Small machine shops use collaborative arms to load lathes, empty trays and feed test rigs. Their parts range from thin sheet to 90 mm blocks and often carry a film of cutting oil. Compressed air is seldom at hand. They need an electric two-finger gripper with parallel gripping faces that bolts to the arm and runs from its tool supply.

Closed, it has to reach between tray walls. It must not drop the part when power is cut, and an operator must then be able to free the part with hand tools. Worn gripping faces must be replaceable with the gripper on the arm. A light must show that it is live.

The arm's flange follows ISO 9409-1-50-4-M6: 63 mm across, a 31.5 mm centring bore, four M6 threads on a 50 mm circle and a 6 mm dowel. One 6 mm cable brings 24 V, RS485, CAN FD and digital lines.

| Target | Value |
|---|---|
| Opening at the tips | 0 to 90 mm |
| Grip force per jaw | 25 N |
| Payload | 0.8 kg |
| Full stroke | 0.5 s at most |
| Return to a set opening | within 0.05 mm |
| Gripping faces | within 1° of square to the opening direction |
| Own mass | 0.8 kg at most |
| Length from the arm's flange | 230 mm at most |
| Width square to the opening direction | 85 mm at most |
| Front 120 mm, closed | passes a 90 mm gap |
| Supply | 24 V, 24 W |
| Protection | IP40 |
| Life | 1 million grips |
| Volume | 500 a year |
| Factory cost | €500 at most |
| Tooling before first delivery | €5,000 at most |

The designer's answer:

**What 25 N and 0.8 kg ask for**

The payload weighs 7.8 N. Two pads at 25 N hold it if friction exceeds 7.8 / 50 = 0.16. Dry rubber gives far more, but oily parts come close, so the pad needs an oil-proof rubber and a tread.

Three cases size the rest: both jaws gripping, one finger meeting the part first, and power lost while gripping.

**Choosing the layout**

| Choice | Taken | Alternative, and why it loses |
|---|---|---|
| Jaw guidance | Parallelogram of links | Two 30 mm carriages on one rail need 2 × (45 + 30) = 150 mm of body, even when shut. The gap is 90 mm. |
| Drive to the links | Screw, crosshead, two pull rods | A worm on the centre line needs toothed segments of about 26 mm radius. Swinging 52°, they would sweep over the inner root, 22 mm away. |
| Screw | Plain trapezoidal, 1 mm lead | A ball screw needs a brake. About 30 mm of brake makes the length 233 mm. |
| Motor position | In line under the screw | Beside it, the 42.3 mm motor and the 42.5 mm guide assembly fill 85 mm before any wall. |
| Housing | Cut from bar | A die-casting die would break the €5,000 tooling limit. |

**Fingers that fold into the body**

The outer root lies 31 mm from the centre line, the inner root 17 mm. The links are 55 mm long and swing from -5.3° to 46.6° from upright.

Links of 75 mm would cut the jaws' rise and fall from 17 to 12 mm. They would also raise the root torque by a third and take the motor past its rating.

When shut, the two link lines of a finger are 12.3 mm apart. Plates 10.4 mm wide leave 1.9 mm between them.

Each pad leans in by 0.5°, so the tips meet first on thin sheet. Pivot play gives back up to 4 × 0.015 / 12.3 rad, or 0.28°. The rubber has to take the rest.

**Thrust through the stroke**

A 1 mm lead moves the crosshead 13.8 mm in 13.8 turns. With links upright, each root needs 25 × 55 + 110 = 1,485 N mm; the 110 is a return spring. The nut moves 13.95 mm per radian of link, so thrust is 2 × 1,485 / 13.95 = 213 N. That is within 1% of the peak.

Torque is thrust × 2.75 mm × tan(3.3° + 8.8°) for a greased thread with friction of 0.15, plus a tenth for the pivots:

| Position | Jaw travel / nut travel | Thrust for 25 N a jaw | Motor torque |
|---|---|---|---|
| Shut | 3.85 | 209 N | 0.136 N m |
| Upright | 3.94 | 213 N | 0.139 N m |
| Open | 1.66 | 89 N | 0.058 N m |

A 42 mm stepper, 26 mm long, is rated at 0.18 N m and peaks at 0.22. It is a catalogue motor without a gearhead, which suits the cost aim.

The thread holds the jaws without power at any friction above 0.056. A 2 mm lead would need 0.12, which grease may not give.

**Where the thrust goes**

The nut pulls the crosshead down to grip, so the screw is in tension. Its collar pushes one 698 ball bearing up against a solid rib in the motor bracket. The bracket presses up against a housing shoulder. Neither circlip nor screws carry the grip, and an Oldham coupling keeps thrust off the motor.

If one finger meets a fixed part first at full opening, its rod takes the thrust of both and pulls the crosshead sideways with 89 N × tan 68° = 220 N. Two guide pins share this, 21.4 mm above the bracket. At their 4.52 mm feet that makes 110 × 21.4 / 9.07 = 260 N/mm². The shoulder's 0.3 mm fillet raises this about 1.8 times, to 470; hardened 42CrMo4 yields at about 900.

**Taking out the play**

A torsion spring at each inner root pushes its finger open, as a gripped part does. It gives 115 N mm shut and 67 open, about 2 N at the pad. Pins and thread therefore bear on the same side before and during a grip.

**Materials and processes at 500 a year**

| Pieces | Material | Process |
|---|---|---|
| Housing | magnesium AZ31, plasma-oxidised, painted outside | turned, then milled |
| Covers | magnesium AZ31, plasma-oxidised, painted outside | milled |
| Bottom plate | 6061-T6, anodised | turned, then milled |
| Gland block, fingertips | 6061-T6, anodised | milled |
| Motor bracket | 6061-T6, bare | turned, then milled |
| Links, carriers, rods, crosshead | 7075-T6, anodised | milled, reamed |
| Pivot and guide pins | 42CrMo4 | turned, hardened, ground |
| Root hubs, drive nut | phosphor bronze | turned |
| Lead screw | stainless 303 | turned, slotted |
| Coupling hub, locknut, rod spacers | 11SMnPb30 | turned |
| Coupling disc | acetal | turned, milled |
| Finger springs | spring steel | wound |
| Pads | NBR | compression moulded |
| Control board | FR4 | etched, reflowed |

Milling wants open access and round corners. The housing is cut through from both broad faces and closed by two covers; the link slots have 2.5 mm corners. Each link's bores are reamed in one set-up, because a 0.02 mm length error tilts the jaw by up to 0.02 / 12.3 rad, or 0.09°.

Grip stresses in the links stay below 20 N/mm², even when one finger takes all the thrust, so 6061 would do there. The stronger 7075 is margin against knocks.

Housing and covers are of magnesium because in 6061 they would weigh 264 g and take the gripper to 840 g, 40 g over its limit. An M3 screw tightened to 0.8 N m pulls 0.8 / (0.2 × 0.003) = 1,330 N. On the shortest M3 thread, 5.4 mm in the rear cover, that makes 1,330 / (0.5 × π × 3 × 5.4) = 52 N/mm² of shear, where AZ31 stands about 130. An outer root carries about 400 N when one finger takes all the thrust, and its pin presses on the bores with 400 / (2 × 4 × 7.3) = 7 N/mm². Threads and pin bores are masked from the coating; threadlocker seals the threads, and the root pins go in greased. The cover screws come out whenever a part is freed or the gripper is mounted, and need fresh threadlocker each time; how long their magnesium threads last is to be tested.

**Board, cable and wrist**

The 58 mm board hangs on four standoffs behind the motor. Its angle sensor faces a magnet on the rear shaft. The cable enters through a gland block in the side, and its cores run down beside the motor to keyed plugs. They serve 24 V, RS485 and CAN FD; a circuit for the digital lines has still to be designed. No wire crosses a moving joint. A lamp in the housing's top shows that the gripper is live. A thermal pad leads driver heat into the bottom plate.

That plate carries the wrist pattern and is bolted to the arm first. The housing goes over it and is held by four M3 screws from above, under the covers.

**Assembly and service**

1. Build bearing, screw, motor, guide pins and crosshead on the bracket; push this drive up into the housing.
2. Build each finger flat, slide it into its slot, and fit its root pins and rod pin.
3. Fit board, cable and plugs, then bottom plate, covers and fingertips.

The covers trap the root pins. Fingertips unscrew through holes in the pads, also on the arm: the open jaws leave 90 mm for a hex key.

To free a part, the front cover comes off and a screwdriver turns the notched locknut. Empty jaws can be opened from the slot in the screw's top end; when shut they leave 56 mm above the body, so this takes a short or offset screwdriver.

**Check against the brief**

| Target | Verdict |
|---|---|
| Opening | To be tested: 90.1 mm at the stop by its nominal sizes, but the jaws open 3.3 mm per mm of nut travel there, so 0.03 mm of error in the stop's height uses up the 0.1 mm; the nut's neck must be shortened by the summed tolerances |
| 25 N a jaw | Met up to a thread friction of 0.20 (0.173 N m). A dry thread at 0.24 needs 0.20 N m and falls short at rated torque, so the life test must yield a greasing interval |
| 0.8 kg | Missed for oily parts, to be tested for dry ones: a slow lift needs a pad friction of 0.16 with the part's centre between the pads, and more if it hangs off-centre; oily parts come close. Twofold safety takes 2 × 7.8 / 50 = 0.31, so oily parts need a second pair of fingertips, with ledges that carry the part and pads set back behind them to keep 90 mm clear; how the ledges get under parts that lie flat in a tray is still open |
| Stroke time | To be tested: 13.8 turns at 40 a second take 0.35 s, plus ramps |
| Return within 0.05 mm | To be tested |
| Faces within 1° | To be tested: 0.5° lean, 0.28° of pivot play and 0.1° of link error make 0.88°; 0.3° of twist at right angles brings it to 0.93°, which leaves little for errors in housing, carrier and fingertip; their tolerances are still to be added up |
| Mass | Met without ledges and boots: about 749 g (housing 118, covers 55, plate 71, motor 155, bracket 44, crosshead, nut and rods 32, links with hubs, pins and screws 92, carriers and tips 56, rest 126). Magnesium brings housing and covers to 264 × 1.77 / 2.70 = 173 g, which leaves 51 g for the fingertips' ledges and the boots on the link slots, not yet weighed up. How its coating stands up to coolant, above all round steel pins and screws and where the finger springs' legs rub on the slots' end walls, is to be tested |
| Length | Met: 203 mm |
| Width | Met: 76 mm |
| Closed front | Met without boots: under 74 mm, which leaves them (90 - 74) / 2 = 8 mm a side |
| 24 V, 24 W | To be tested: windings take 2 × 1.2² × 3.5 = 10 W and the 3.3 V rail up to 2 W; the controller must keep shaft power and losses within the other 12 W |
| IP40 | To be tested for motor and board, where the notch for the lamp's leads is the doubtful spot. Missed for the screw, which the link slots leave open. Each slot needs a folding rubber boot from its rim up to the carrier, as the links are open between their plates; its room in the closed front and under the open links, and the price of a second mould, have to be worked out |
| 1 million grips | To be tested: the thread slides 27.6 × π × 5.5 = 477 mm a cycle, so the nut should wear first. The 1 mm finger springs bend between 1.1 × 32 × 67 / π = 750 and 1.1 × 32 × 115 / π = 1,290 N/mm² each time, with 1.1 for the coil's curvature; a wire grade has to be chosen for that fatigue load |
| Arm's flange | Met: 31.5 mm spigot, four M6 clearance holes on a 50 mm circle, 6 mm dowel hole |
| Hold without power | At rest, met above a thread friction of 0.056; under vibration, and as the pads' rubber relaxes, to be tested |
| 500 a year | Suits bar, plate and two rubber moulds, for pads and boots |
| Cost and tooling | Not shown: parts, assembly and both moulds need costing against €500 and €5,000. Served by the catalogue motor, plain screw and cut parts; magnesium, its masked coating and the paint add to the cost |

Other trade-offs:
- The pads travel on an arc, so the arm must correct its height when picking from a table.
- Near full opening the same motor torque grips 2.4 times as hard; only the controller's current limit prevents it. If that fails with one finger taking all the thrust, the guide pins' fillets see at least 470 × 2.4 = 1,130 N/mm², past yield, so a second, independent limit must be added.
- Mounting the gripper means taking off both covers.
- After a release by hand it must home against its open stop.
- Magnesium chips burn, so housing and covers have to go to a shop that is equipped for them.

The model that follows still has only the flat fingertips and open link slots. Both hold up its release: the first because a part could fall, the second because protection misses the brief.

design.py (build123d, millimetres) builds the pieces and their assembly, and ends with product, the parts list, where each made piece names the folder of its shop programs. Its other words: bodies: what moves as one, the first standing still; joins: how the copies of a body hold; joints: a tree, each at 0 in the pose drawn; flexible: thin and springy; stops: copies that meet at the end of a range; loops: pins that close a linkage; couples: gears, screws, belts and cables; springs: their two ends; cables: drawn only; order: each copy with the way it comes from, and how far; show: about six seconds of the product at work; stands: false if it is held, hung or bolted down; mounted: what a wall, door or bench holds; part_of: the larger machine; yearly: how many are made in a year; spec: the ratings, loads, sizes and flows of such a product; lead: screwed in along its way; drives: what moves each axis; tools: tool points with their payload. Part 1 of 2:

FILE: design.py
"""Electric two-finger linkage gripper: 90 mm stroke, 25 N, stepper and lead screw, controller in the foot."""

import functools
import math

from build123d import *


LEAD_IN = 0.3  # chamfer at bores, seats and shaft ends
EDGE_BREAK = 0.2  # chamfer round the links
SLIP = 0.02  # comes off a shaft that is pushed in by hand
PIN_RUN = 0.03  # comes off a pin of the linkage, and off a tenon of the coupling
RUN = 0.04  # comes off a shaft that turns
SLIDE = 0.06  # comes off each of the two guide pins, and takes up the error of their spacing
PILOT = 0.06  # comes off a centring spigot
TIGHT = 0.03  # goes on a shaft or bush that is pressed in
PIN_PRESS, PIN_SLIP = 0.02, 0.03  # holes for bought pins are reamed so much under or over
CLEAR = {2: 2.4, 2.5: 2.9, 3: 3.4, 6: 6.6}  # clearance holes
PITCH = {2: 0.4, 2.5: 0.45, 3: 0.5}

# Body outside
FOOT_R = 38
LEDGE_Z = 19
BAND_Z = 25.4
COVER_SEAM = 0.2  # between band and cover, so that its two spigots alone locate the cover
COVER_Z = BAND_Z + COVER_SEAM
BAND_Y = 26.6
LEDGE_BLEND = 2.2
EDGE_R = 1.5
SIDE_X = 33
FACE_Y = 24
CORE_Y = math.sqrt(FOOT_R**2 - SIDE_X**2)  # the covers part from the housing along the bevel's edge
RAMP_ANGLE, RAMP_R = 36, 5
TOP_Z = 109.5
WAIST_Z, WAIST_R = 75, 20
HIP_X, HIP_Z, HIP_R = 37, 88.3, 12
CROWN_X, CROWN_R = 19, 6
PANEL = [(14.5, 31), (17.6, 34), (17.6, 76), (19.9, 84), (11.5, 94)]
PANEL_DEPTH, PANEL_R = 0.3, 2.5
COVER_SCREW_X, COVER_SCREW_Z = 27, 67
HEAD_BORE, HEAD_DEPTH = 6, 3.3  # counterbore for an M3 cap screw
SLOT_Y, SLOT_R = 10, 2.5
SLOT_X, SLOT_RAMP_X, SLOT_Z, SLOT_RAMP = 10.5, 33.3, 81.3, 32
LAMP_Y, LAMP_HOLE = 13, 3.1

# Gland and its block
GLAND_Z = 47.7
BLOCK_W, BLOCK_H, BLOCK_T, BLOCK_R, BLOCK_EDGE = 20.5, 29.5, 6, 2, 0.8
BLOCK_SCREW_Y, BLOCK_SCREW_Z, BLOCK_NOTCH, BLOCK_NOTCH_DEPTH = 8, 12.3, 2.2, 2.3
PORT_D, PORT_DEPTH, BLOCK_SPIGOT = 13, 5, 1.5
WAY_W, WAY_DROP = 10, 6.5  # the port runs on downward, so that the cable goes in with its plugs on
GLAND_THREAD, GLAND_PITCH, GLAND_NOSE = 10, 1, 5
GLAND_AF, GLAND_HEX, GLAND_NECK, GLAND_LENGTH, GLAND_MOUTH = 12, 3.5, 6, 16, 7
CABLE_D = 6

# Body inside
PLATE_D, PLATE_Z, DISH_D, DISH_Z = 73, 11, 59, 9.5
BAY_R, BAY_Z = 29.8, 17
CAVITY_R, CAVITY_Y, CAVITY_CORNER = 29.2, 21.7, 7.5
REACH_R, REACH_Z = 6.8, 33  # room for the chuck round each hole in the bracket's shoulder; it ends under the gland block's threads
WINDOW_X, WINDOW_KNEE, WINDOW_TOP_X, BRIDGE_Z, WINDOW_R = 21, 92, 9, 104, 5
SILL_Z, LINTEL_Z = 26.5, 50
MOTOR_WINDOW, RELIEF_WINDOW = (28.5, SILL_Z, LINTEL_Z, WINDOW_R), (31, 72.2, 79.6, 3.4)  # half width, from, to, corner
POCKET_X, POCKET_WIDE_X, POCKET_OVER_MOTOR = 22.5, 27.5, 0.4
SPIGOT_D, SPIGOT_L = 7, 5
# The four screws that hold the gripper on its bottom plate go in from above, and the covers hide their heads
PLATE_SCREW_X, PLATE_SCREW_Y, PLATE_SCREW_L, HEAD_ROOM_H, HEAD_ROOM_R = 25.8, 20.2, 20, 5.6, 2.4
REBATE, REBATE_Y = (30.6, BAND_Z, LINTEL_Z, HEAD_ROOM_R), PLATE_SCREW_Y - HEAD_BORE / 2
DOWEL_D, DOWEL_L, CLOCKING_HOLE, PLATE_DOWEL_AT = 3, 8, 3.1, (0, -33)
# The bottom plate is the tool side of ISO 9409-1-50-4-M6: spigot 31.5 h7, a hole 6 H7 for the wrist's dowel, and four holes for the
# arm's low-head screws DIN 7984 M6x10. It is bolted to the wrist first, whose flange of 63 enters the housing's skirt
FLANGE_PCD, FLANGE_SCREW, FLANGE_PILOT, FLANGE_PIN, FLANGE_PIN_DEPTH = 50, 6, 31.5, 6, 5
FLANGE_Z, FLANGE_GRIP, FLANGE_HEAD_BORE, HOLLOW_D, HOLLOW_Z = 3, 3, 11, 25, 6.5

# Fingers
OUTER_ROOT, INNER_ROOT = (31, 86.7), (17, 104)
LINK_L, ROD_PIN_AT = 55, 23.4
POSE = 33.7  # the links' lean from upright
OPENING, OVERTRAVEL = 90, 0.1  # between the tips; the stop lies a little beyond the rated opening
TOE_IN = 0.5
LINK_W, LINK_T, LINK_GAP = 10.4, 4.5, 9.2  # the gap leaves 0.3 of end play over a carrier and its two bush flanges
RECESS_W, RECESS_R, RECESS_DEPTH, RECESS_OFF = 6.4, 2.5, 0.4, 5.4
CARRIER_T, CARRIER_BLEND = 8, 6
TANG_IN, TANG_OUT, TANG_TOP, TANG_R = -5.5, 2.2, 29, 2
PAD_X, PAD_T = -11.5, 1.5
TIP_BACK, TIP_W, TIP_Z, TIP_H, TIP_R, TIP_EDGE = -3.5, 23, 7.4, 40, 6.5, 0.4
TIP_PIN_Z, TIP_SCREW_STEP, TIP_BORE, TIP_BORE_DEPTH, TIP_PIN_D, TIP_PIN_L = 19.5, 12, 6.2, 2, 4, 10
TANG_SINK = 4.2
GROOVE_R = 1.7
TREAD_STEP, TREAD_DEPTH, TREAD_COUNT = 2, 0.3, 27
HEAD_D, HEAD_T = 8, 0.8
PIN_D, PIN_END_D, PIN_END_L, PIN_THREAD_L = 6, 4.5, 4.2, 7
BUSH_OD, BUSH_FLANGE_D, BUSH_FLANGE_T = 7, 9.5, 0.45  # the flange hides behind the links
SPACER_D = 8
HUB_D, HUB_END_D, HUB_PLAY = 7.5, 6, 0.1
SHAFT_D, SMALL_BUSH_OD, ROOT_PIN_L = 4, 5.5, 36

# A torsion spring on each inner root hub draws its finger open, as the grip does, and so keeps all play on one side
SPRING_WIRE, SPRING_R, SPRING_PITCH, SPRING_COILS, SPRING_PRELOAD = 1, 4.5, 1.06, 7, 85  # as drawn, it is wound up by the preload, in degrees
SPRING_LEG, SPRING_BEND, SPRING_TANG, SPRING_START = 2, 1.5, 2, -3.6
SPRING_CRANK, SPRING_CRANK_R = 60, 2  # the leg is bent outward, so that the hub backs the first coil against the wall's push
SPRING_HOLE, SPRING_HOLE_TURN = 1.3, 25  # in the inner link, inward of its middle line

# Rods, crosshead and nut
ROD_L, ROD_T, ROD_W, ROD_BIG_EYE, ROD_SMALL_EYE, ROD_BLEND = 41, 4, 4, 9.6, 8.4, 3
CROSS_PIN_X, CROSS_UNDER, CROSS_OVER, CROSS_EAR_X, CROSS_EAR_W, CROSS_ARM_W = 10, 4, 6, 14.5, 12, 10
CLEVIS_X, CLEVIS_W, CLEVIS_MOUTH = 5, 4.8, 1  # the rod's eye clears the fork's round inside corners
ROD_PIN_HEAD, ROD_PIN_HEAD_T, ROD_PIN_FLOAT, ROD_PIN_END = 6, 1.5, 0.1, 1.3
E_CLIP_GROOVE, E_CLIP_D, E_CLIP_T, E_CLIP_MOUTH = 3.2, 7, 0.6, 2.7  # DIN 6799
GUIDE_Y, GUIDE_D, GUIDE_L, GUIDE_FOOT_D, GUIDE_DEPTH, GUIDE_PRESS = 14.5, 6, 41, 4.5, 12, 0.02
GUIDE_ROOT_R = LEAD_IN  # under the pin's shoulder; it lies in the chamfer of the bracket's hole
NUT_D, NUT_PILOT_L, NUT_FLANGE_D, NUT_FLANGE_T, NUT_PCD, NUT_NECK_D, NUT_NECK = 8, 3, 20, 3, 15, 9, 7.6
# Trapezoidal thread Tr6 x 1: its lead angle of 3.3 degrees locks from a friction of 0.06
SCREW_D, LEAD, FLANK, CREST_GAP, FLANK_PLAY = 6, 1, 15, 0.15, 0.04

# Motor with a NEMA 17 face, and its bracket
MOTOR_Z, MOTOR_L, MOTOR_W, MOTOR_CORNER, MOTOR_HOLES = 47, 26, 42.3, 4.5, 31
MOTOR_PILOT, MOTOR_PILOT_H, MOTOR_SHAFT, MOTOR_SHAFT_L, MOTOR_FLAT, MOTOR_STUB = 22, 2, 5, 7, 2, 2.4
ROTOR_D, ROTOR_L = 25, 14
OUTLET_X, OUTLET_Z = 23.3, 36
BRACKET_D, BRACKET_Y, BRACKET_T, BOSS_D, BOSS_X, BOSS_OVERHANG = 57.8, 18.6, 4, 42.5, 12.3, 0.5
LEAD_NOTCH_AT, LEAD_NOTCH_D = (22, BRACKET_Y), 5  # for the lamp's leads
BRACKET_SCREW_X, BRACKET_SCREW_Y = 24.5, 6.5
SEAT_Z = MOTOR_Z + BRACKET_T

# Oldham coupling: a hub on the motor's shaft, a floating acetal disc, and a slot across the lead screw's collar
COUPLING_D, COUPLING_Z, COUPLING_HUB_L, DISC_T, DISC_HOLE, DISC_FLOAT = 12, 49.4, 5, 1.5, 5.6, 0.1
DISC_D, TENON_W, TENON_H = 11, 3, 1.6  # the upper tenon turns inside the circlip's lugs
DISC_Z = COUPLING_Z + COUPLING_HUB_L + DISC_FLOAT
COLLAR_D, COLLAR_Z = 10.5, DISC_Z + DISC_T + DISC_FLOAT

# The lead screw turns in one bearing 698, held between a rib and a circlip DIN 472, and in the bush at its tail
BEARING_ID, BEARING_OD, BEARING_W, BEARING_SPLIT = 8, 19, 6, (11.5, 12)
BEARING_Z, BEARING_PRESS, RIB_T, RIB_D = 58.5, 0.01, 1.5, 16.6
CIRCLIP_D, CIRCLIP_T, CIRCLIP_W, CIRCLIP_LUG, CIRCLIP_GROOVE_W, CIRCLIP_LAND = 20, 1, 2.2, 4.1, 1.1, 1.6
BEARING_TOP = BEARING_Z + BEARING_W
BOSS_Z = BEARING_TOP + RIB_T
# The locknut is the release wheel too: with the front cover off, a screwdriver turns it by its notches from the side
LOCKNUT_D, LOCKNUT_T, LOCKNUT_NOSE, LOCK_PITCH, NOTCHES, NOTCH_D = 20, 4, 1.9, 0.75, 8, 3.4
LOCK_TOP = BEARING_TOP + LOCKNUT_T
RELIEF_D, RELIEF_W, RUNOUT_D, RUNOUT_W = 6.9, 1.5, 4.6, 2
THREAD_Z, THREAD_TOP, THREAD_CHAMFER, TAIL_Z, TAIL_SLOT_W, TAIL_SLOT_DEPTH = 74.5, 103.5, 0.8, 108.5, 0.8, 1.2

# The board hangs on the back of the motor, with the angle sensor under the magnet
BOARD_D, BOARD_T, BOARD_HOLE_D, BOARD_GAP = 58, 1.6, 3.2, 7
BOARD_TOP = MOTOR_Z - MOTOR_L - BOARD_GAP
BOARD_Z = BOARD_TOP - BOARD_T
STANDOFF_AF, STANDOFF_STUD, STANDOFF_THREAD = 5.5, 4, 5.5
DRIVER_AT, HEAT_PAD = (11, 0), 10
MAGNET_D, MAGNET_T = 6, 2.5
# Keyed connectors: width, depth, height of the socket, and how far its plug stands out
EH2, PH4 = (7.5, 3.8, 6, 2.1), (9.9, 4.5, 6, 2)
SH2, SH10 = (4, 2.9, 4.25, 0.8), (12, 2.9, 4.25, 0.8)
SOCKET_WALL = 0.4
SUPPLY_AT, BUS_AT, MOTOR_PLUG_AT, LAMP_PLUG_AT = (-23.8, -7.4), (-23.4, 3.8), (24, 0), (23.4, 9)
WIRE_CLIP, WIRE_CLIP_WALL, WIRE_CLIP_Y, WIRE_CLIP_HEIGHTS = (6, 8, 2.6), 0.8, 15.6, (65, 85)


def tilted(point, lean):
    """A point (x, z) turned outward about the origin."""
    c, s = math.cos(math.radians(lean)), math.sin(math.radians(lean))
    return point[0] * c + point[1] * s, point[1] * c - point[0] * s


TOE_X = tilted((PAD_X, TIP_Z + TIP_H), -TOE_IN)[0]  # the pad's tip, seen from the upper pivot
SHUT = math.degrees(math.asin((-TOE_X - INNER_ROOT[0]) / LINK_L))
OPEN = math.degrees(math.asin(((OPENING + OVERTRAVEL) / 2 - TOE_X - INNER_ROOT[0]) / LINK_L))
ELBOW = tilted((OUTER_ROOT[0] - INNER_ROOT[0], OUTER_ROOT[1] - INNER_ROOT[1]), TOE_IN)  # in the carrier, seen from the upper pivot
UP = (Align.CENTER, Align.CENTER, Align.MIN)
DOWN = (Align.CENTER, Align.CENTER, Align.MAX)


def along(root, length, lean=POSE):
    """The point (x, z) on a link."""
    return root[0] + length * math.sin(math.radians(lean)), root[1] + length * math.cos(math.radians(lean))


def crosshead_height(lean):
    x, z = along(OUTER_ROOT, ROD_PIN_AT, lean)
    return z - math.sqrt(ROD_L**2 - (x - CROSS_PIN_X) ** 2)


def both_sides(points):
    return [(side * x, z) for x, z in points for side in (1, -1)]


def on_circle(radius, count, start):
    return [(radius * math.cos(a), radius * math.sin(a)) for a in (math.radians(start + k * 360 / count) for k in range(count))]


CROSS_Z = crosshead_height(POSE)
CROSS_T = CROSS_UNDER + CROSS_OVER
NUT_Z, NUT_L = CROSS_Z + CROSS_OVER - NUT_PILOT_L, NUT_PILOT_L + NUT_FLANGE_T + NUT_NECK
ROOTS = both_sides([OUTER_ROOT, INNER_ROOT])
COVER_SCREWS = both_sides([(COVER_SCREW_X, COVER_SCREW_Z)])
PLATE_SCREW_AT = both_sides([(PLATE_SCREW_X, PLATE_SCREW_Y), (PLATE_SCREW_X, -PLATE_SCREW_Y)])
FLANGE_HOLES, FLANGE_PIN_AT = on_circle(FLANGE_PCD / 2, 4, 45), (0, FLANGE_PCD / 2)
BRACKET_SCREWS = both_sides([(BRACKET_SCREW_X, BRACKET_SCREW_Y), (BRACKET_SCREW_X, -BRACKET_SCREW_Y)])
BRACKET_DOWELS = both_sides([(BRACKET_SCREW_X, 0)])
MOTOR_SCREWS = on_circle(MOTOR_HOLES / math.sqrt(2), 4, 45)
NUT_SCREWS = on_circle(NUT_PCD / 2, 2, 90)
GUIDES = [(0, GUIDE_Y), (0, -GUIDE_Y)]
BLOCK_SCREWS = both_sides([(BLOCK_SCREW_Y, BLOCK_SCREW_Z), (BLOCK_SCREW_Y, -BLOCK_SCREW_Z)])
TIP_SCREWS = [TIP_PIN_Z - TIP_SCREW_STEP / 2, TIP_PIN_Z + TIP_SCREW_STEP / 2]
THREAD_DEPTH = {"bracket": 7, "block": 5.2, "cover": 6.5}  # full thread in the blind holes
DOWEL_DEPTH = 4.5


def tap_drill(d, pitch=None):
    return round(d - (pitch or PITCH[d]), 2)


def turned(points):
    """A half section (r, z) to revolve about Z."""
    with BuildSketch(Plane.XZ) as section:
        with BuildLine():
            Polyline(*points, close=True)
        make_face()
    return section.sketch


@functools.cache
def bore(d, depth, through=False, lead=LEAD_IN):
    """What a hole takes away below z = 0, with a lead-in at each open end."""
    r = d / 2
    end = [(r, lead - depth), (r + lead, -depth)] if through else [(r, -depth)]
    with BuildPart() as tool:
        revolve(turned([(0, 0), (r + lead, 0), (r, -lead), *end, (0, -depth)]), Axis.Z)
    return tool.part


@functools.cache
def tapped(d, depth):
    """What a blind thread takes away below z = 0: the thread, and the tap drill three pitches deeper."""
    r, core, floor = d / 2, tap_drill(d) / 2, -depth - 3 * PITCH[d]
    with BuildPart() as tool:
        revolve(turned([(0, 0), (r + 0.2, 0), (r, -0.2), (r, -depth), (core, -depth), (core, floor), (0, floor)]), Axis.Z)
    return tool.part


def rounded_outline(corners):
    """A face that is symmetric about its y axis, from the corners (x, y, radius) of its right half."""
    corners = corners + [(-x, y, r) for x, y, r in reversed(corners)]
    with BuildSketch() as outline:
        Polygon(*[c[:2] for c in corners], align=None)
        for x, y, r in corners:
            if r:
                fillet(outline.vertices().sort_by_distance((x, y, 0))[0], r)
    return outline.sketch


BODY_CORNERS = [(SIDE_X, WAIST_Z, WAIST_R), (HIP_X, HIP_Z, HIP_R), (CROWN_X, TOP_Z, CROWN_R)]
RAMP_Z = BAND_Z - RAMP_R * math.tan(math.radians(RAMP_ANGLE / 2))


def body_outline(low=BAND_Z):
    return rounded_outline([(SIDE_X, low, 0), *BODY_CORNERS])


def ramp_outline(out=8):
    """The body from the front with the ramps that run out into the foot."""
    low = RAMP_Z - out / math.tan(math.radians(RAMP_ANGLE))
    return rounded_outline([(SIDE_X + out, 0, 0), (SIDE_X + out, low, 0), (SIDE_X, RAMP_Z, RAMP_R), *BODY_CORNERS])


def window_outline():
    return rounded_outline([(x, z, WINDOW_R) for x, z in ((WINDOW_X, SEAT_Z - 12), (WINDOW_X, WINDOW_KNEE), (WINDOW_TOP_X, BRIDGE_Z))])


def cross_window_outline(half, low, high, corner):
    return rounded_outline([(half, low, corner), (half, high, corner)])


def cover_pocket_outlines():
    """The rib between the two pockets meets the motor bracket, and shuts motor and board off from the link slots."""
    lower = [(POCKET_WIDE_X, BAND_Z - 12), (POCKET_WIDE_X, MOTOR_Z + POCKET_OVER_MOTOR)]
    upper = [(POCKET_X, SEAT_Z), (POCKET_X, WINDOW_KNEE + WINDOW_X - POCKET_X), (WINDOW_TOP_X, BRIDGE_Z)]
    return [rounded_outline([(x, z, WINDOW_R) for x, z in corners]) for corners in (lower, upper)]


def panel_outline():
    return rounded_outline([(x, z, PANEL_R) for x, z in PANEL])


def cavity_outline():
    with BuildSketch() as outline:
        Circle(CAVITY_R)
        Rectangle(4 * CAVITY_R, 2 * CAVITY_Y, mode=Mode.INTERSECT)
        fillet(outline.vertices().filter_by(lambda v: abs(v.Y) > 1), CAVITY_CORNER)
    return outline.sketch


def reach_outline():
    with BuildSketch() as outline:
        RectangleRounded(2 * (BRACKET_SCREW_X + REACH_R), 2 * (BRACKET_SCREW_Y + REACH_R), REACH_R)
    return outline.sketch


def head_room_outline(side):
    """In a cover, round the head of a plate screw; it is open at the lower edge."""
    with BuildSketch() as outline:
        with Locations((side * PLATE_SCREW_X, BAND_Z)):
            RectangleRounded(HEAD_BORE, 2 * HEAD_ROOM_H, HEAD_ROOM_R)
    return outline.sketch


def way_outline():
    with BuildSketch() as outline:
        with Locations((0, -WAY_DROP / 2)):
            SlotCenterToCenter(WAY_DROP, WAY_W, rotation=90)
    return outline.sketch


def slot_outline(side, end=SLOT_RAMP_X):
    with BuildSketch() as outline:
        with Locations((side * (SLOT_X + end) / 2, 0)):
            RectangleRounded(end - SLOT_X, 2 * SLOT_Y, SLOT_R)
    return outline.sketch


PORT = Plane(origin=(-SIDE_X, 0, GLAND_Z), x_dir=(0, -1, 0), z_dir=(-1, 0, 0))


def make_housing():
    with BuildPart() as housing:
        # Round foot, with a ledge and a band under each cover
        Cylinder(FOOT_R, BAND_Z, align=UP)
        chamfer(housing.edges().group_by(Axis.Z)[0], LEAD_IN)
        steps = rounded_outline([(FOOT_R + 2, 0, 0), (FOOT_R + 2, LEDGE_Z, 0), (BAND_Y, LEDGE_Z, LEDGE_BLEND), (FACE_Y, BAND_Z, 0)])
        extrude(Plane.YZ * steps, FOOT_R + 2, both=True, mode=Mode.INTERSECT)
        on_rim = lambda e: all(abs(math.hypot((e @ t).X, (e @ t).Y) - FOOT_R) < 0.01 for t in (0, 0.5, 1))
        fillet(housing.edges().filter_by(on_rim).filter_by(lambda e: LEDGE_Z - 0.01 < (e @ 0.5).Z < BAND_Z - 0.01 and abs((e @ 0.5).Y) > FACE_Y), EDGE_R)
        extrude(Plane.XZ * ramp_outline(), FOOT_R + 2, both=True, mode=Mode.INTERSECT)
        extrude(Plane.XZ * body_outline(), CORE_Y, both=True)
        # Plate seat, board bay, motor cavity and drive window
        r = PLATE_D / 2
        revolve(turned([(0, 0), (r + LEAD_IN, 0), (r, LEAD_IN), (r, PLATE_Z), (BAY_R, PLATE_Z), (BAY_R, BAY_Z), (0, BAY_Z)]), Axis.Z, mode=Mode.SUBTRACT)
        extrude(Plane.XY.offset(BAY_Z) * cavity_outline(), SEAT_Z - BAY_Z, mode=Mode.SUBTRACT)
        extrude(reach_outline(), REACH_Z, mode=Mode.SUBTRACT)
        for window in (window_outline(), cross_window_outline(*MOTOR_WINDOW), cross_window_outline(*RELIEF_WINDOW)):
            extrude(Plane.XZ * window, FACE_Y, both=True, mode=Mode.SUBTRACT)
        # Link slots; each floor rises outward under the outer link
        for side in (1, -1):
            floor = Plane.XY.offset(SLOT_Z) * slot_outline(side)
            rise = math.radians(SLOT_RAMP)
            extrude(floor, TOP_Z - SLOT_Z, mode=Mode.SUBTRACT)
            extrude(floor, 8, dir=(side * math.cos(rise), 0, math.sin(rise)), mode=Mode.SUBTRACT)
            extrude(Plane.XY.offset(SLOT_Z + 4) * slot_outline(side, SLOT_RAMP_X + 6), 2 * SLOT_Y, mode=Mode.SUBTRACT)
        # Bores right through, for the root pins and for the covers' spigots and screws
        for size, places in ((SHAFT_D, ROOTS), (SPIGOT_D, COVER_SCREWS)):
            with Locations(Plane.XZ.offset(CORE_Y)), Locations(*places):
                add(bore(size, 2 * CORE_Y, True), mode=Mode.SUBTRACT)
        # Bush of the lead screw, and the status lamp
        with Locations((0, 0, TOP_Z)):
            add(bore(SMALL_BUSH_OD, TOP_Z - BRIDGE_Z + 1), mode=Mode.SUBTRACT)
            with Locations((0, LAMP_Y)):
                Cylinder(LAMP_HOLE / 2, TOP_Z - BRIDGE_Z + 1, align=DOWN, mode=Mode.SUBTRACT)
        # Plate screws, with a rebate in each broad face for their heads
        for side in (1, -1):
            extrude(Plane.XZ.offset(side * REBATE_Y) * cross_window_outline(*REBATE), side * (CORE_Y - REBATE_Y), mode=Mode.SUBTRACT)
        with Locations(*PLATE_SCREW_AT):
            Cylinder(CLEAR[3] / 2, BAND_Z, align=UP, mode=Mode.SUBTRACT)
        # Threads for the motor bracket, and dowels for it and the bottom plate
        with Locations(*[Location((x, y, SEAT_Z), (180, 0, 0)) for x, y in BRACKET_SCREWS]):
            add(tapped(3, THREAD_DEPTH["bracket"]), mode=Mode.SUBTRACT)
        with Locations(Location((*PLATE_DOWEL_AT, PLATE_Z), (180, 0, 0)), *[Location((x, y, SEAT_Z), (180, 0, 0)) for x, y in BRACKET_DOWELS]):
            add(bore(DOWEL_D - PIN_PRESS, DOWEL_DEPTH + 1), mode=Mode.SUBTRACT)
        # Cable port and threads for the gland block
        extrude(PORT * way_outline(), -PORT_DEPTH, mode=Mode.SUBTRACT)
        with Locations(PORT):
            add(bore(PORT_D, PORT_DEPTH), mode=Mode.SUBTRACT)
            with Locations(*BLOCK_SCREWS):
                add(tapped(2, THREAD_DEPTH["block"]), mode=Mode.SUBTRACT)
    return housing.part


def bevel_section():
    """What the bevel takes from a cover's right edge, in plan: the foot's circle, rounded into the face."""
    with BuildSketch() as plan:
        Circle(FOOT_R)
        Rectangle(4 * FOOT_R, 2 * FACE_Y, mode=Mode.INTERSECT)
        fillet(plan.vertices().filter_by(lambda v: abs(v.Y) > 1), EDGE_R)
    with BuildSketch() as section:
        Polygon((SIDE_X - 5, -FACE_Y - 1), (SIDE_X + 2, -FACE_Y - 1), (SIDE_X + 2, 1 - CORE_Y), (SIDE_X - 5, 1 - CORE_Y), align=None)
        add(plan.sketch, mode=Mode.SUBTRACT)
    return section.sketch


@functools.cache
def cover_blank():
    """Both covers before their screw holes, lying as the front one."""
    outline = Plane.XZ.offset(CORE_Y) * body_outline(COVER_Z)
    rim = Wire(outline.edges().filter_by(lambda e: e.center().Z > COVER_Z + 1))
    with BuildPart() as cover:
        extrude(outline, FACE_Y - CORE_Y)
        start = rim @ 0
        section = Plane.XY.offset(COVER_Z) * bevel_section()
        sweep(section if start.X > 0 else section.mirror(Plane.YZ), rim, mode=Mode.SUBTRACT)
        extrude(Plane.XZ.offset(FACE_Y) * panel_outline(), -PANEL_DEPTH, mode=Mode.SUBTRACT)
        # Room for the motor and the plate screws' heads, and two locating spigots
        for pocket in cover_pocket_outlines():
            extrude(Plane.XZ.offset(CORE_Y) * pocket, CAVITY_Y - CORE_Y, mode=Mode.SUBTRACT)
        for side in (1, -1):
            extrude(Plane.XZ.offset(CORE_Y) * head_room_outline(side), PLATE_SCREW_Y + HEAD_BORE / 2 - CORE_Y, mode=Mode.SUBTRACT)
        with Locations(Plane.XZ.offset(CORE_Y)), Locations(*COVER_SCREWS):
            Cylinder((SPIGOT_D - PILOT) / 2, SPIGOT_L, align=DOWN)
        chamfer(cover.edges().group_by(Axis.Y)[-1], LEAD_IN)
    return cover.part


def make_front_cover():
    with BuildPart() as cover:
        add(cover_blank())
        with Locations(Plane.XZ.offset(FACE_Y)), Locations(*COVER_SCREWS):
            CounterBoreHole(CLEAR[3] / 2, HEAD_BORE / 2, HEAD_DEPTH)
    return cover.part


def make_rear_cover():
    with BuildPart() as cover:
        add(cover_blank())
        with Locations(*[Location((x, SPIGOT_L - CORE_Y, z), (-90, 0, 0)) for x, z in COVER_SCREWS]):
            add(tapped(3, THREAD_DEPTH["cover"]), mode=Mode.SUBTRACT)
    return cover.part


def plate_section():
    """From the hollow in the spigot, round the rim, to the dish under the board."""
    r, pilot, hollow, c = (PLATE_D - PILOT) / 2, (FLANGE_PILOT - SLIP) / 2, HOLLOW_D / 2, LEAD_IN
    return [(0, HOLLOW_Z), (hollow, HOLLOW_Z), (hollow, 0), (pilot - 2 * c, 0), (pilot, 2 * c), (pilot, FLANGE_Z), (r - c, FLANGE_Z), (r, FLANGE_Z + c),
            (r, PLATE_Z - 2 * c), (r - 2 * c, PLATE_Z), (DISH_D / 2, PLATE_Z), (DISH_D / 2, DISH_Z), (0, DISH_Z)]


def make_bottom_plate():
    with BuildPart() as plate:
        revolve(turned(plate_section()), Axis.Z)
        with Locations(*[(x, y, PLATE_Z) for x, y in FLANGE_HOLES]):
            CounterBoreHole(CLEAR[FLANGE_SCREW] / 2, FLANGE_HEAD_BORE / 2, PLATE_Z - FLANGE_Z - FLANGE_GRIP)
        with Locations(Location((*FLANGE_PIN_AT, FLANGE_Z), (180, 0, 0))):
            add(bore(FLANGE_PIN, FLANGE_PIN_DEPTH), mode=Mode.SUBTRACT)
        for size, places, lead in ((DOWEL_D + PIN_SLIP, [PLATE_DOWEL_AT], LEAD_IN), (3, PLATE_SCREW_AT, EDGE_BREAK)):
            with Locations(*[(x, y, PLATE_Z) for x, y in places]):
                add(bore(size, PLATE_Z - FLANGE_Z, True, lead), mode=Mode.SUBTRACT)
    return plate.part


def block_outline():
    with BuildSketch() as outline:
        RectangleRounded(BLOCK_W, BLOCK_H, BLOCK_R)
    return outline.sketch


def notch_outline(x, y):
    """The open corner in which a screw's head lies."""
    with BuildSketch() as outline:
        with Locations((x + math.copysign(6 - BLOCK_NOTCH, x), y + math.copysign(6 - BLOCK_NOTCH, y))):
            RectangleRounded(12, 12, BLOCK_NOTCH)
    return outline.sketch


def make_gland_block():
    with BuildPart() as block:
        extrude(block_outline(), BLOCK_T)
        chamfer(block.edges().group_by(Axis.Z)[-1], BLOCK_EDGE)
        for x, y in BLOCK_SCREWS:
            extrude(Plane.XY.offset(BLOCK_T) * notch_outline(x, y), -BLOCK_NOTCH_DEPTH, mode=Mode.SUBTRACT)
        Cylinder((PORT_D - PILOT) / 2, BLOCK_SPIGOT, align=DOWN)
        chamfer(block.edges().group_by(Axis.Z)[0], LEAD_IN)
        with Locations((0, 0, BLOCK_T)):
            Hole(GLAND_THREAD / 2)
            with Locations(*BLOCK_SCREWS):
                Hole(CLEAR[2] / 2)
    return block.part


def link_outline():
    with BuildSketch() as outline:
        with Locations((0, LINK_L / 2)):
            SlotCenterToCenter(LINK_L, LINK_W, rotation=90)
    return outline.sketch


def recess_outline(a, b):
    """The shallow recess between two pins."""
    a, b = Vector(a), Vector(b)
    with BuildSketch() as outline:
        with Locations((a + b) / 2):
            RectangleRounded((b - a).length - 2 * RECESS_OFF, RECESS_W, RECESS_R, rotation=math.degrees(math.atan2(b.Y - a.Y, b.X - a.X)))
    return outline.sketch


OUTER_PINS, INNER_PINS = (0, ROD_PIN_AT, LINK_L), (0, LINK_L)
SPRING_HOLE_AT = along((0, 0), math.hypot(SPRING_R, SPRING_BEND), -SPRING_HOLE_TURN)


def link_plate(pins):
    with BuildPart() as plate:
        extrude(Plane.XZ * link_outline(), LINK_T / 2, both=True)
        chamfer(plate.edges().filter_by(Plane.XZ), EDGE_BREAK)
        for a, b in zip(pins, pins[1:]):
            for side in (1, -1):
                extrude(Plane.XZ.offset(side * LINK_T / 2) * recess_outline((0, a), (0, b)), -side * RECESS_DEPTH, mode=Mode.SUBTRACT)
        for z in pins:
            with Locations(Plane.XZ.offset(LINK_T / 2)), Locations((0, z)):
                add(bore(PIN_END_D if z else HUB_END_D, LINK_T, True), mode=Mode.SUBTRACT)
    return plate.part


def make_outer_link():
    return link_plate(OUTER_PINS)


def make_inner_link():
    with BuildPart() as plate:
        add(link_plate(INNER_PINS))
        with Locations(Plane.XZ), Locations(SPRING_HOLE_AT):
            Hole(SPRING_HOLE / 2)
    return plate.part


def spring_leg_point(length, aside=0):
    """On the spring's straight leg, or beside its middle line toward the wall; the coil starts on +x."""
    out, back = tilted((aside - SPRING_CRANK_R, length), SPRING_CRANK)
    return Vector(SPRING_R + SPRING_CRANK_R + out, -back)


# Angles about the inner root, from +x toward +z: where the leg, whose tip lies on the slot's end wall, leaves the coil; and all that is wound
SPRING_TOUCH = spring_leg_point(SPRING_LEG, SPRING_WIRE / 2)
SPRING_TURN = math.degrees(math.acos((SLOT_X - INNER_ROOT[0]) / SPRING_TOUCH.length) - math.atan2(SPRING_TOUCH.Y, SPRING_TOUCH.X))
SPRING_WOUND = 360 * SPRING_COILS + 90 - POSE + SPRING_HOLE_TURN - math.degrees(math.atan2(SPRING_BEND, SPRING_R)) - SPRING_TURN


def spring_path():
    """The cranked leg, the right-handed coil from +x at z = 0, and the tang that is bent up into the link."""
    with BuildLine() as wire:
        coil = Helix(SPRING_PITCH, SPRING_PITCH * SPRING_WOUND / 360, SPRING_R)
        crank = TangentArc(coil @ 0, spring_leg_point(0), tangent=-(coil % 0))
        Line(crank @ 1 + (crank % 1) * SPRING_LEG, crank @ 1)
        way = Vector((coil % 1).X, (coil % 1).Y).normalized()
        bend = TangentArc(coil @ 1, coil @ 1 + (way + Vector(0, 0, 1)) * SPRING_BEND, tangent=coil % 1)
        Line(bend @ 1, bend @ 1 + (bend % 1) * SPRING_TANG)
    return wire.wire()


def make_finger_spring():
    path = spring_path()
    with BuildPart() as spring:
        with BuildSketch(Plane(origin=path @ 0, z_dir=path % 0)):
            Circle(SPRING_WIRE / 2)
        sweep(path=path)
    return spring.part


def carrier_outline():
    """About the upper pivot: the upright tang, and the arm down to the elbow."""
    r, elbow = LINK_W / 2, Vector(ELBOW)
    way = elbow.normalized()
    out = Vector(-way.Y, way.X)
    meet = lambda start, x: start + way * ((x - start.X) / way.X)
    knee_out, knee_in = meet(out * r, TANG_OUT), meet(-out * r, TANG_IN)
    with BuildSketch() as outline:
        with BuildLine():
            Polyline(elbow + out * r, knee_out, (TANG_OUT, TANG_TOP), (TANG_IN, TANG_TOP), knee_in, elbow - out * r)
            ThreePointArc(elbow - out * r, elbow + way * r, elbow + out * r)
        make_face()
        for knee in (knee_out, knee_in):
            fillet(outline.vertices().sort_by_distance(knee)[0], CARRIER_BLEND)
    return outline.sketch


def make_carrier():
    with BuildPart() as carrier:
        extrude(Plane.XZ * carrier_outline(), CARRIER_T / 2, both=True)
        chamfer(carrier.edges().filter_by(Plane.XZ).filter_by(lambda e: e.center().Z < TANG_TOP - 1), EDGE_BREAK)
        extrude(Plane.YZ * rounded_outline([(CARRIER_T / 2, -LINK_L, 0), (CARRIER_T / 2, TANG_TOP, TANG_R)]), LINK_L, both=True, mode=Mode.INTERSECT)
        for side in (1, -1):
            extrude(Plane.XZ.offset(side * CARRIER_T / 2) * recess_outline((0, 0), ELBOW), -side * RECESS_DEPTH, mode=Mode.SUBTRACT)
        with Locations(Plane.XZ.offset(CARRIER_T / 2)), Locations((0, 0), ELBOW):
            add(bore(BUSH_OD, CARRIER_T, True), mode=Mode.SUBTRACT)
        with Locations(Plane.YZ.offset(TANG_OUT)):
            with Locations(*[(0, z) for z in TIP_SCREWS]):
                CounterSinkHole(3 / 2, TANG_SINK / 2, counter_sink_angle=90)
            with Locations((0, TIP_PIN_Z)):
                add(bore(TIP_PIN_D, TANG_OUT - TANG_IN + 1), mode=Mode.SUBTRACT)
    return carrier.part


def tip_outline():
    return rounded_outline([(TIP_W / 2, TIP_Z, 0), (TIP_W / 2, TIP_Z + TIP_H, TIP_R)])


def groove_outline():
    return rounded_outline([((CARRIER_T + PILOT) / 2, 0, GROOVE_R), ((CARRIER_T + PILOT) / 2, TANG_TOP + 0.2, GROOVE_R)])


def make_fingertip():
    with BuildPart() as tip:
        extrude(Plane.YZ.offset(PAD_X + PAD_T) * tip_outline(), TIP_BACK - PAD_X - PAD_T)
        chamfer(tip.edges().group_by(Axis.X)[-1], TIP_EDGE)
        extrude(Plane.YZ.offset(TANG_IN) * groove_outline(), TIP_BACK - TANG_IN, mode=Mode.SUBTRACT)
        with Locations(*[Location((PAD_X + PAD_T, 0, z), (0, -90, 0)) for z in TIP_SCREWS]):
            CounterBoreHole(CLEAR[3] / 2, TIP_BORE / 2, TIP_BORE_DEPTH)
        with Locations(Plane.YZ.offset(TANG_IN)), Locations((0, TIP_PIN_Z)):
            add(bore(TIP_PIN_D, TIP_W), mode=Mode.SUBTRACT)
    return tip.part


def make_pad():
    """Its back lies on z = 0; crossed V grooves give the tread."""
    with BuildPart() as pad:
        extrude(tip_outline(), PAD_T)
        with Locations(*[(0, y, PAD_T) for y in TIP_SCREWS]):
            Hole(TIP_BORE / 2)
        for way in (1, -1):
            with BuildSketch(Plane(origin=(0, TIP_PIN_Z, PAD_T), x_dir=(1, way, 0), z_dir=(way, -1, 0))):
                with GridLocations(TREAD_STEP, 0, TREAD_COUNT, 1):
                    Polygon((0, -TREAD_DEPTH), (2 * TREAD_DEPTH, TREAD_DEPTH), (-2 * TREAD_DEPTH, TREAD_DEPTH), align=None)
            extrude(amount=TIP_H, both=True, mode=Mode.SUBTRACT)
    return pad.part


def stepped_section(bore_d, end_d, barrel_d, end):
    """A sleeve with a barrel between the link plates and a spigot in each."""
    half = [(barrel_d / 2, LINK_GAP / 2), (end_d / 2, LINK_GAP / 2), (end_d / 2, end - LEAD_IN), (end_d / 2 - LEAD_IN, end), (bore_d / 2, end)]
    return [(r, -z) for r, z in reversed(half)] + half


PIN_END = LINK_GAP / 2 + PIN_END_L
HUB_END = SLOT_Y - HUB_PLAY


def make_pivot_pin():
    with BuildPart() as pin:
        revolve(turned(stepped_section(tap_drill(3), PIN_END_D - SLIP, PIN_D - PIN_RUN, PIN_END)), Axis.Z)
        with Locations(Pos(0, 0, PIN_END), Location((0, 0, -PIN_END), (180, 0, 0))):
            Cylinder(3 / 2, PIN_THREAD_L, align=DOWN, mode=Mode.SUBTRACT)
    return pin.part


HUB_BORE = SHAFT_D + PIN_SLIP


def make_root_hub():
    with BuildPart() as hub:
        revolve(turned(stepped_section(HUB_BORE, HUB_END_D + TIGHT, HUB_D, HUB_END)), Axis.Z)
        chamfer(hub.edges().filter_by(GeomType.CIRCLE).filter_by(lambda e: e.radius < HUB_BORE / 2 + 0.01), 0.2)
    return hub.part


def ring(inside, outside, length):
    with BuildPart() as part:
        Cylinder(outside / 2, length, align=UP)
        Hole(inside / 2, length)
    return part.part


SPACER_L, SPACER_BORE = (LINK_GAP - ROD_T) / 2 - 0.1, PIN_D + 0.1


def make_rod_spacer():
    return ring(SPACER_BORE, SPACER_D, SPACER_L)


def rod_outline():
    with BuildSketch() as outline:
        with Locations((0, ROD_L / 2)):
            Rectangle(ROD_W, ROD_L)
        Circle(ROD_SMALL_EYE / 2)
        with Locations((0, ROD_L)):
            Circle(ROD_BIG_EYE / 2)
        fillet(outline.vertices().filter_by(lambda v: abs(abs(v.X) - ROD_W / 2) < 0.01), ROD_BLEND)
    return outline.sketch


def make_pull_rod():
    with BuildPart() as rod:
        extrude(Plane.XZ * rod_outline(), ROD_T / 2, both=True)
        chamfer(rod.edges().filter_by(Plane.XZ), LEAD_IN)
        for z, d in ((0, SMALL_BUSH_OD), (ROD_L, BUSH_OD)):
            with Locations(Plane.XZ.offset(ROD_T / 2)), Locations((0, z)):
                add(bore(d, ROD_T, True), mode=Mode.SUBTRACT)
    return rod.part


def crosshead_outline():
    """An arm to each guide pin, and a fork with a rounded mouth for each rod."""
    with BuildSketch() as outline:
        Rectangle(2 * CROSS_EAR_X, CROSS_EAR_W)
        SlotCenterToCenter(2 * GUIDE_Y, CROSS_ARM_W, rotation=90)
        with Locations(*both_sides([(CLEVIS_X + CROSS_EAR_X / 2, 0)])):
            Rectangle(CROSS_EAR_X, CLEVIS_W, mode=Mode.SUBTRACT)
        fillet(outline.vertices().filter_by(lambda v: abs(v.X) < CROSS_PIN_X and abs(v.Y) < CROSS_EAR_W), GROOVE_R)
        fillet(outline.vertices().filter_by(lambda v: abs(v.X) > CROSS_PIN_X), CLEVIS_MOUTH)
    return outline.sketch


def make_crosshead():
    """The rod pins lie on z = 0."""
    with BuildPart() as crosshead:
        extrude(Plane.XY.offset(-CROSS_UNDER) * crosshead_outline(), CROSS_T)
        chamfer(crosshead.edges().group_by(Axis.Z)[-1], LEAD_IN)
        with Locations((0, 0, CROSS_OVER)):
            add(bore(NUT_D, CROSS_T, True), mode=Mode.SUBTRACT)
            with Locations(*GUIDES):
                add(bore(BUSH_OD, CROSS_T, True), mode=Mode.SUBTRACT)
            with Locations(*NUT_SCREWS):
                Hole(2.5 / 2)
        with Locations(Plane.XZ.offset(CROSS_EAR_W / 2)), Locations(*both_sides([(CROSS_PIN_X, 0)])):
            add(bore(SHAFT_D, CROSS_EAR_W, True), mode=Mode.SUBTRACT)
    return crosshead.part


def guide_section():
    """The foot that is pressed into the bracket up to its shoulder, and the length on which the crosshead slides."""
    foot, r, c = (GUIDE_FOOT_D + GUIDE_PRESS) / 2, (GUIDE_D - SLIDE) / 2, 2 * LEAD_IN
    return [(foot - c, 0), (foot, c), (foot, GUIDE_DEPTH), (r, GUIDE_DEPTH), (r, GUIDE_L - c), (r - c, GUIDE_L)]


def make_guide_pin():
    with BuildPart() as pin:
        revolve(turned([(0, 0), *guide_section(), (0, GUIDE_L)]), Axis.Z)
        shoulder = pin.edges().filter_by(GeomType.CIRCLE).filter_by_position(Axis.Z, GUIDE_DEPTH - LEAD_IN, GUIDE_DEPTH + LEAD_IN)
        fillet(shoulder.sort_by(SortBy.RADIUS)[0], GUIDE_ROOT_R)
    return pin.part


def groove_width(r, inside):
    """Width of the thread's groove at radius r, in the nut or on the screw."""
    above = (r - (SCREW_D - LEAD / 2) / 2) * (-1 if inside else 1)
    return LEAD / 2 + FLANK_PLAY + 2 * above * math.tan(math.radians(FLANK))


SCREW_ROOT, NUT_ROOT, NUT_BORE = SCREW_D / 2 - LEAD / 2 - CREST_GAP, SCREW_D / 2 + CREST_GAP, SCREW_D - LEAD
GROOVE_Z = THREAD_Z - LEAD / 2  # where the screw's groove first crosses +x
NUT_GROOVE_Z = (GROOVE_Z + LEAD / 2 - NUT_Z) % LEAD - 2 * LEAD


def groove_turn(root, mouth, inside):
    """One right-handed turn of the thread's groove, from +x at z = 0."""
    a, b = groove_width(root, inside) / 2, groove_width(mouth, inside) / 2
    with BuildPart() as turn:
        sweep(turned([(root, -a), (mouth, -b), (mouth, b), (root, a)]), Edge.make_helix(LEAD, LEAD, SCREW_D / 2), is_frenet=True)
    return turn.part


def nut_section():
    """Pilot, flange, and the neck that meets the housing's bridge when the jaws are open."""
    r, flange, neck, top, c = (NUT_D - RUN) / 2, NUT_FLANGE_D / 2, NUT_NECK_D / 2, NUT_PILOT_L + NUT_FLANGE_T, LEAD_IN
    sink = NUT_ROOT - NUT_BORE / 2
    return [(NUT_BORE / 2, sink), (NUT_ROOT, 0), (r - c, 0), (r, c), (r, NUT_PILOT_L), (flange, NUT_PILOT_L), (flange, top), (neck, top), (neck, NUT_L - c), (neck - c, NUT_L),
            (NUT_ROOT, NUT_L), (NUT_BORE / 2, NUT_L - sink)]


def make_drive_nut():
    groove = groove_turn(NUT_ROOT, NUT_BORE / 2 - 0.2, True)
    with BuildPart() as nut:
        revolve(turned(nut_section()), Axis.Z)
        for k in range(round(NUT_L / LEAD) + 3):
            with Locations((0, 0, NUT_GROOVE_Z + k * LEAD)):
                add(groove, mode=Mode.SUBTRACT)
        with Locations(*[(x, y, NUT_L) for x, y in NUT_SCREWS]):
            Hole(CLEAR[2.5] / 2)
    return nut.part


def screw_section():
    """From the collar under the bearing up to the tail in the top bush."""
    collar, seat, crest, tail, c = COLLAR_D / 2, BEARING_ID / 2, SCREW_D / 2, (SHAFT_D - RUN) / 2, LEAD_IN
    return [(collar - c, COLLAR_Z), (collar, COLLAR_Z + c), (collar, BEARING_Z), (seat, BEARING_Z), (seat, BEARING_TOP - RELIEF_W), (RELIEF_D / 2, BEARING_TOP - RELIEF_W), (RELIEF_D / 2, BEARING_TOP),
            (seat, BEARING_TOP), (seat, LOCK_TOP - c), (seat - c, LOCK_TOP), (crest, LOCK_TOP), (crest, THREAD_Z - RUNOUT_W), (RUNOUT_D / 2, THREAD_Z - RUNOUT_W), (RUNOUT_D / 2, THREAD_Z), (crest, THREAD_Z),
            (crest, THREAD_TOP - THREAD_CHAMFER), (crest - THREAD_CHAMFER, THREAD_TOP), (tail, THREAD_TOP), (tail, TAIL_Z - c), (tail - c, TAIL_Z)]


def make_lead_screw():
    groove = groove_turn(SCREW_ROOT, SCREW_D / 2 + 0.2, False)
    with BuildPart() as screw:
        revolve(turned([(0, COLLAR_Z), *screw_section(), (0, TAIL_Z)]), Axis.Z)
        for k in range(math.ceil((THREAD_TOP - GROOVE_Z) / LEAD) + 1):
            with Locations((0, 0, GROOVE_Z + k * LEAD)):
                add(groove, mode=Mode.SUBTRACT)
        with Locations((0, 0, COLLAR_Z)):
            Box(TENON_W, COUPLING_D, TENON_H + DISC_FLOAT, align=UP, mode=Mode.SUBTRACT)
        with Locations((0, 0, TAIL_Z)):  # a screwdriver holds the screw here while the locknut is tightened, or opens the empty jaws
            Box(TAIL_SLOT_W, 2 * SHAFT_D, TAIL_SLOT_DEPTH, align=DOWN, mode=Mode.SUBTRACT)
    return screw.part


def make_coupling_hub():
    with BuildPart() as hub:
        Cylinder(COUPLING_D / 2, COUPLING_HUB_L, align=UP)
        with Locations(Rot(180, 0, 0)):
            add(bore(MOTOR_SHAFT, COUPLING_HUB_L), mode=Mode.SUBTRACT)
        with Locations((0, 0, COUPLING_HUB_L)):
            Box(2 * COUPLING_D, TENON_W, TENON_H + DISC_FLOAT, align=DOWN, mode=Mode.SUBTRACT)
        with Locations(Location((0, 0, COUPLING_HUB_L / 2), (90, 0, 0))):
            Cylinder(3 / 2, COUPLING_D, align=UP, mode=Mode.SUBTRACT)
    return hub.part


def tenon_section():
    """Across a tenon, from its root; its tip has a lead-in."""
    half = (TENON_W - PIN_RUN) / 2
    return rounded_outline([(half, 0, 0), (half, TENON_H - LEAD_IN, 0), (half - LEAD_IN, TENON_H, 0)])


def make_coupling_disc():
    with BuildPart() as disc:
        Box(DISC_D + 2, DISC_D + 2, DISC_T, align=UP)
        for root in (Plane(origin=(0, 0, DISC_T), x_dir=(1, 0, 0), z_dir=(0, -1, 0)), Plane(origin=(0, 0, 0), x_dir=(0, 1, 0), z_dir=(-1, 0, 0))):
            extrude(root * tenon_section(), DISC_D / 2 + 1, both=True)
        Cylinder(DISC_D / 2, DISC_D, mode=Mode.INTERSECT)
        Hole(DISC_HOLE / 2)
    return disc.part

def make_locknut():
    with BuildPart() as nut:
        r, nose = LOCKNUT_D / 2, COLLAR_D / 2
        revolve(turned([(BEARING_ID / 2, 0), (nose, 0), (nose, LOCKNUT_NOSE), (r, LOCKNUT_NOSE), (r, LOCKNUT_T), (BEARING_ID / 2, LOCKNUT_T)]), Axis.Z)
        with PolarLocations(r, NOTCHES):
            Hole(NOTCH_D / 2)
    return nut.part


def bracket_bore_section():
    """From the motor's pilot up through the bearing's seat to the rib."""
    pilot, seat, rib, c = MOTOR_PILOT / 2, (BEARING_OD - BEARING_PRESS) / 2, RIB_D / 2, LEAD_IN
    step, mouth = MOTOR_Z + MOTOR_PILOT_H + 0.5, BEARING_Z - CIRCLIP_GROOVE_W - CIRCLIP_LAND
    return [(pilot + c, MOTOR_Z), (pilot, MOTOR_Z + c), (pilot, step), (seat + 0.5, step), (seat + 0.5, mouth - 0.5), (seat, mouth), (seat, BEARING_TOP), (rib, BEARING_TOP), (rib, BOSS_Z)]


def make_motor_bracket():
    with BuildPart() as bracket:
        boss, r = BOSS_D / 2, BRACKET_D / 2
        revolve(turned([*bracket_bore_section(), (boss - LEAD_IN, BOSS_Z), (boss, BOSS_Z - LEAD_IN), (boss, SEAT_Z), (r - LEAD_IN, SEAT_Z), (r, SEAT_Z - LEAD_IN), (r, MOTOR_Z)]), Axis.Z)
        with Locations((0, 0, BEARING_Z)):
            Cylinder(CIRCLIP_D / 2, CIRCLIP_GROOVE_W, align=DOWN, mode=Mode.SUBTRACT)
        with Locations(*[(0, side * (BRACKET_Y + r / 2), MOTOR_Z) for side in (1, -1)]):
            Box(BRACKET_D, r, BRACKET_T + BOSS_OVERHANG, align=UP, mode=Mode.SUBTRACT)
        with Locations((0, 0, SEAT_Z)):
            with Locations(*both_sides([(BOSS_X + boss / 2, 0)])):
                Box(boss, BOSS_D, BOSS_Z, align=UP, mode=Mode.SUBTRACT)
            with Locations(*MOTOR_SCREWS, *BRACKET_SCREWS):
                Hole(CLEAR[3] / 2, BRACKET_T)
            for at, size in zip(BRACKET_DOWELS, (DOWEL_D + PIN_SLIP, CLOCKING_HOLE)):  # one dowel locates, the other only clocks
                with Locations(at):
                    add(bore(size, BRACKET_T, True), mode=Mode.SUBTRACT)
            with Locations(LEAD_NOTCH_AT):
                Hole(LEAD_NOTCH_D / 2, BRACKET_T)
        with Locations(*[(x, y, BOSS_Z) for x, y in GUIDES]):
            add(bore(GUIDE_FOOT_D, GUIDE_DEPTH + 1), mode=Mode.SUBTRACT)
    return bracket.part


def make_control_board():
    with BuildPart() as board:
        Cylinder(BOARD_D / 2, BOARD_T, align=UP)
        with Locations(*[(x, y, BOARD_T) for x, y in MOTOR_SCREWS]):
            Hole(BOARD_HOLE_D / 2)
    return board.part


# Bought parts


def hex_socket(across, depth):
    with BuildPart() as tool:
        with BuildSketch():
            RegularPolygon(across / 2, 6, major_radius=False)
        extrude(amount=-depth)
    return tool.part


def shank(d, length):
    return [(0, -length), (0.38 * d, -length), (d / 2, 0.12 * d - length), (d / 2, 0)]


def make_cap_screw(d, length):
    head, key = {2: (3.8, 1.5), 2.5: (4.5, 2), 3: (5.5, 2.5)}[d]
    with BuildPart() as screw:
        revolve(turned([*shank(d, length), (head / 2, 0), (head / 2, 0.9 * d), (head / 2 - 0.08 * d, d), (0, d)]), Axis.Z)
        with Locations((0, 0, d)):
            add(hex_socket(key, 0.55 * d), mode=Mode.SUBTRACT)
    return screw.part


def make_button_screw(length, head=5.7, high=1.65):
    with BuildPart() as screw:
        with BuildSketch(Plane.XZ):
            with BuildLine():
                Polyline((1.2, high), (0, high), *shank(3, length), (head / 2, 0), (head / 2, 0.25))
                RadiusArc((head / 2, 0.25), (1.2, high), -3.3)
            make_face()
        revolve(axis=Axis.Z)
        with Locations((0, 0, high)):
            add(hex_socket(2, 1.1), mode=Mode.SUBTRACT)
    return screw.part


def make_pivot_screw(length=6):
    r = HEAD_D / 2
    with BuildPart() as screw:
        revolve(turned([*shank(3, length), (r, 0), (r, HEAD_T - 0.25), (r - 0.25, HEAD_T), (2.2, HEAD_T), (1.9, HEAD_T - 0.3), (0, HEAD_T - 0.3)]), Axis.Z)
        with Locations((0, 0, HEAD_T)):
            add(hex_socket(1.5, 1.9), mode=Mode.SUBTRACT)
    return screw.part


def make_set_screw(length=4):
    with BuildPart() as screw:
        revolve(turned([*shank(3, length), (0, 0)]), Axis.Z)
        add(hex_socket(1.5, 1.2), mode=Mode.SUBTRACT)
    return screw.part


def make_dowel(d, length, hollow=0):
    with BuildPart() as dowel:
        Cylinder(d / 2, length, align=UP)
        chamfer(dowel.edges().filter_by(GeomType.CIRCLE), d / 10)
        if hollow:
            Hole(hollow / 2)
    return dowel.part


E_CLIP_Z = CROSS_EAR_W + ROD_PIN_FLOAT


def make_rod_pin():
    """The underside of its head lies on z = 0."""
    r, head, root, far = (SHAFT_D - PIN_RUN) / 2, ROD_PIN_HEAD / 2, E_CLIP_GROOVE / 2, E_CLIP_Z + E_CLIP_T + 0.05
    end = far + ROD_PIN_END
    with BuildPart() as pin:
        revolve(turned([(0, -ROD_PIN_HEAD_T), (head, -ROD_PIN_HEAD_T), (head, 0), (r, 0), (r, E_CLIP_Z), (root, E_CLIP_Z), (root, far), (r, far), (r, end - LEAD_IN), (r - LEAD_IN, end), (0, end)]), Axis.Z)
    return pin.part


def make_e_clip():
    """It is open toward +x."""
    with BuildPart() as clip:
        with BuildSketch():
            Circle(E_CLIP_D / 2)
            Circle(E_CLIP_GROOVE / 2, mode=Mode.SUBTRACT)
            Rectangle(E_CLIP_D, E_CLIP_MOUTH, align=(Align.MIN, Align.CENTER), mode=Mode.SUBTRACT)
            with PolarLocations(E_CLIP_GROOVE / 2, 2, 115, 260):
                Circle(1, mode=Mode.SUBTRACT)
        extrude(amount=E_CLIP_T)
    return clip.part


def make_circlip():
    """It is open toward +x, with a lug on each side of the gap."""
    r = CIRCLIP_D / 2
    with BuildPart() as clip:
        with BuildSketch():
            Circle(r)
            Circle(r - CIRCLIP_W, mode=Mode.SUBTRACT)
            Polygon((0, 0), (2 * r, -r), (2 * r, r), align=None, mode=Mode.SUBTRACT)
            with PolarLocations(r - CIRCLIP_LUG / 2 - 0.1, 2, -33, 132):
                Circle(CIRCLIP_LUG / 2 - 0.1)
                Circle(1, mode=Mode.SUBTRACT)
        extrude(amount=CIRCLIP_T)
    return clip.part


def make_standoff():
    with BuildPart() as standoff:
        with BuildSketch():
            RegularPolygon(STANDOFF_AF / 2, 6, major_radius=False)
        extrude(amount=BOARD_GAP)
        Cylinder(3 / 2, STANDOFF_THREAD, align=UP, mode=Mode.SUBTRACT)
        with Locations((0, 0, BOARD_GAP)):
            Cylinder(3 / 2, STANDOFF_STUD, align=UP)
    return standoff.part


def make_wire_clip():
    """Its adhesive back lies on z = 0; the leads run along y, under the tongue."""
    wide, long, high = WIRE_CLIP
    with BuildPart() as clip:
        Box(wide, long, high, align=UP)
        with Locations((WIRE_CLIP_WALL, 0, WIRE_CLIP_WALL)):
            Box(wide, long, high - 2 * WIRE_CLIP_WALL, align=UP, mode=Mode.SUBTRACT)
    return clip.part


def make_flanged_bush():
    with BuildPart() as bush:
        Cylinder(BUSH_FLANGE_D / 2, BUSH_FLANGE_T, align=UP)
        Cylinder((BUSH_OD + TIGHT) / 2, CARRIER_T / 2 - BUSH_FLANGE_T, align=DOWN)
        Hole(PIN_D / 2)
    return bush.part


def make_motor():
    """Its face lies on z = 0."""
    with BuildPart() as motor:
        for z, high, corner in ((0, 7, MOTOR_CORNER), (-7, MOTOR_L - 14, MOTOR_CORNER + 1.5), (7 - MOTOR_L, 7, MOTOR_CORNER)):
            with BuildSketch(Plane.XY.offset(z)) as section:
                Rectangle(MOTOR_W, MOTOR_W)
                chamfer(section.vertices(), corner)
            extrude(amount=-high)
        Cylinder((MOTOR_PILOT - PILOT) / 2, MOTOR_PILOT_H, align=UP)
        with Locations((OUTLET_X - 0.5, 0, OUTLET_Z - MOTOR_Z)):
            Box(4.5, 7, 6, align=UP)
        Hole(MOTOR_SHAFT / 2 + 0.02)
        with Locations((0, 0, -MOTOR_L / 2)):
            Cylinder(ROTOR_D / 2 + 0.2, ROTOR_L + 0.4, mode=Mode.SUBTRACT)
        with Locations(*MOTOR_SCREWS):
            Cylinder(3 / 2, 5, align=DOWN, mode=Mode.SUBTRACT)
            with Locations((0, 0, -MOTOR_L)):
                Cylinder(3 / 2, 5, align=UP, mode=Mode.SUBTRACT)
    return motor.part
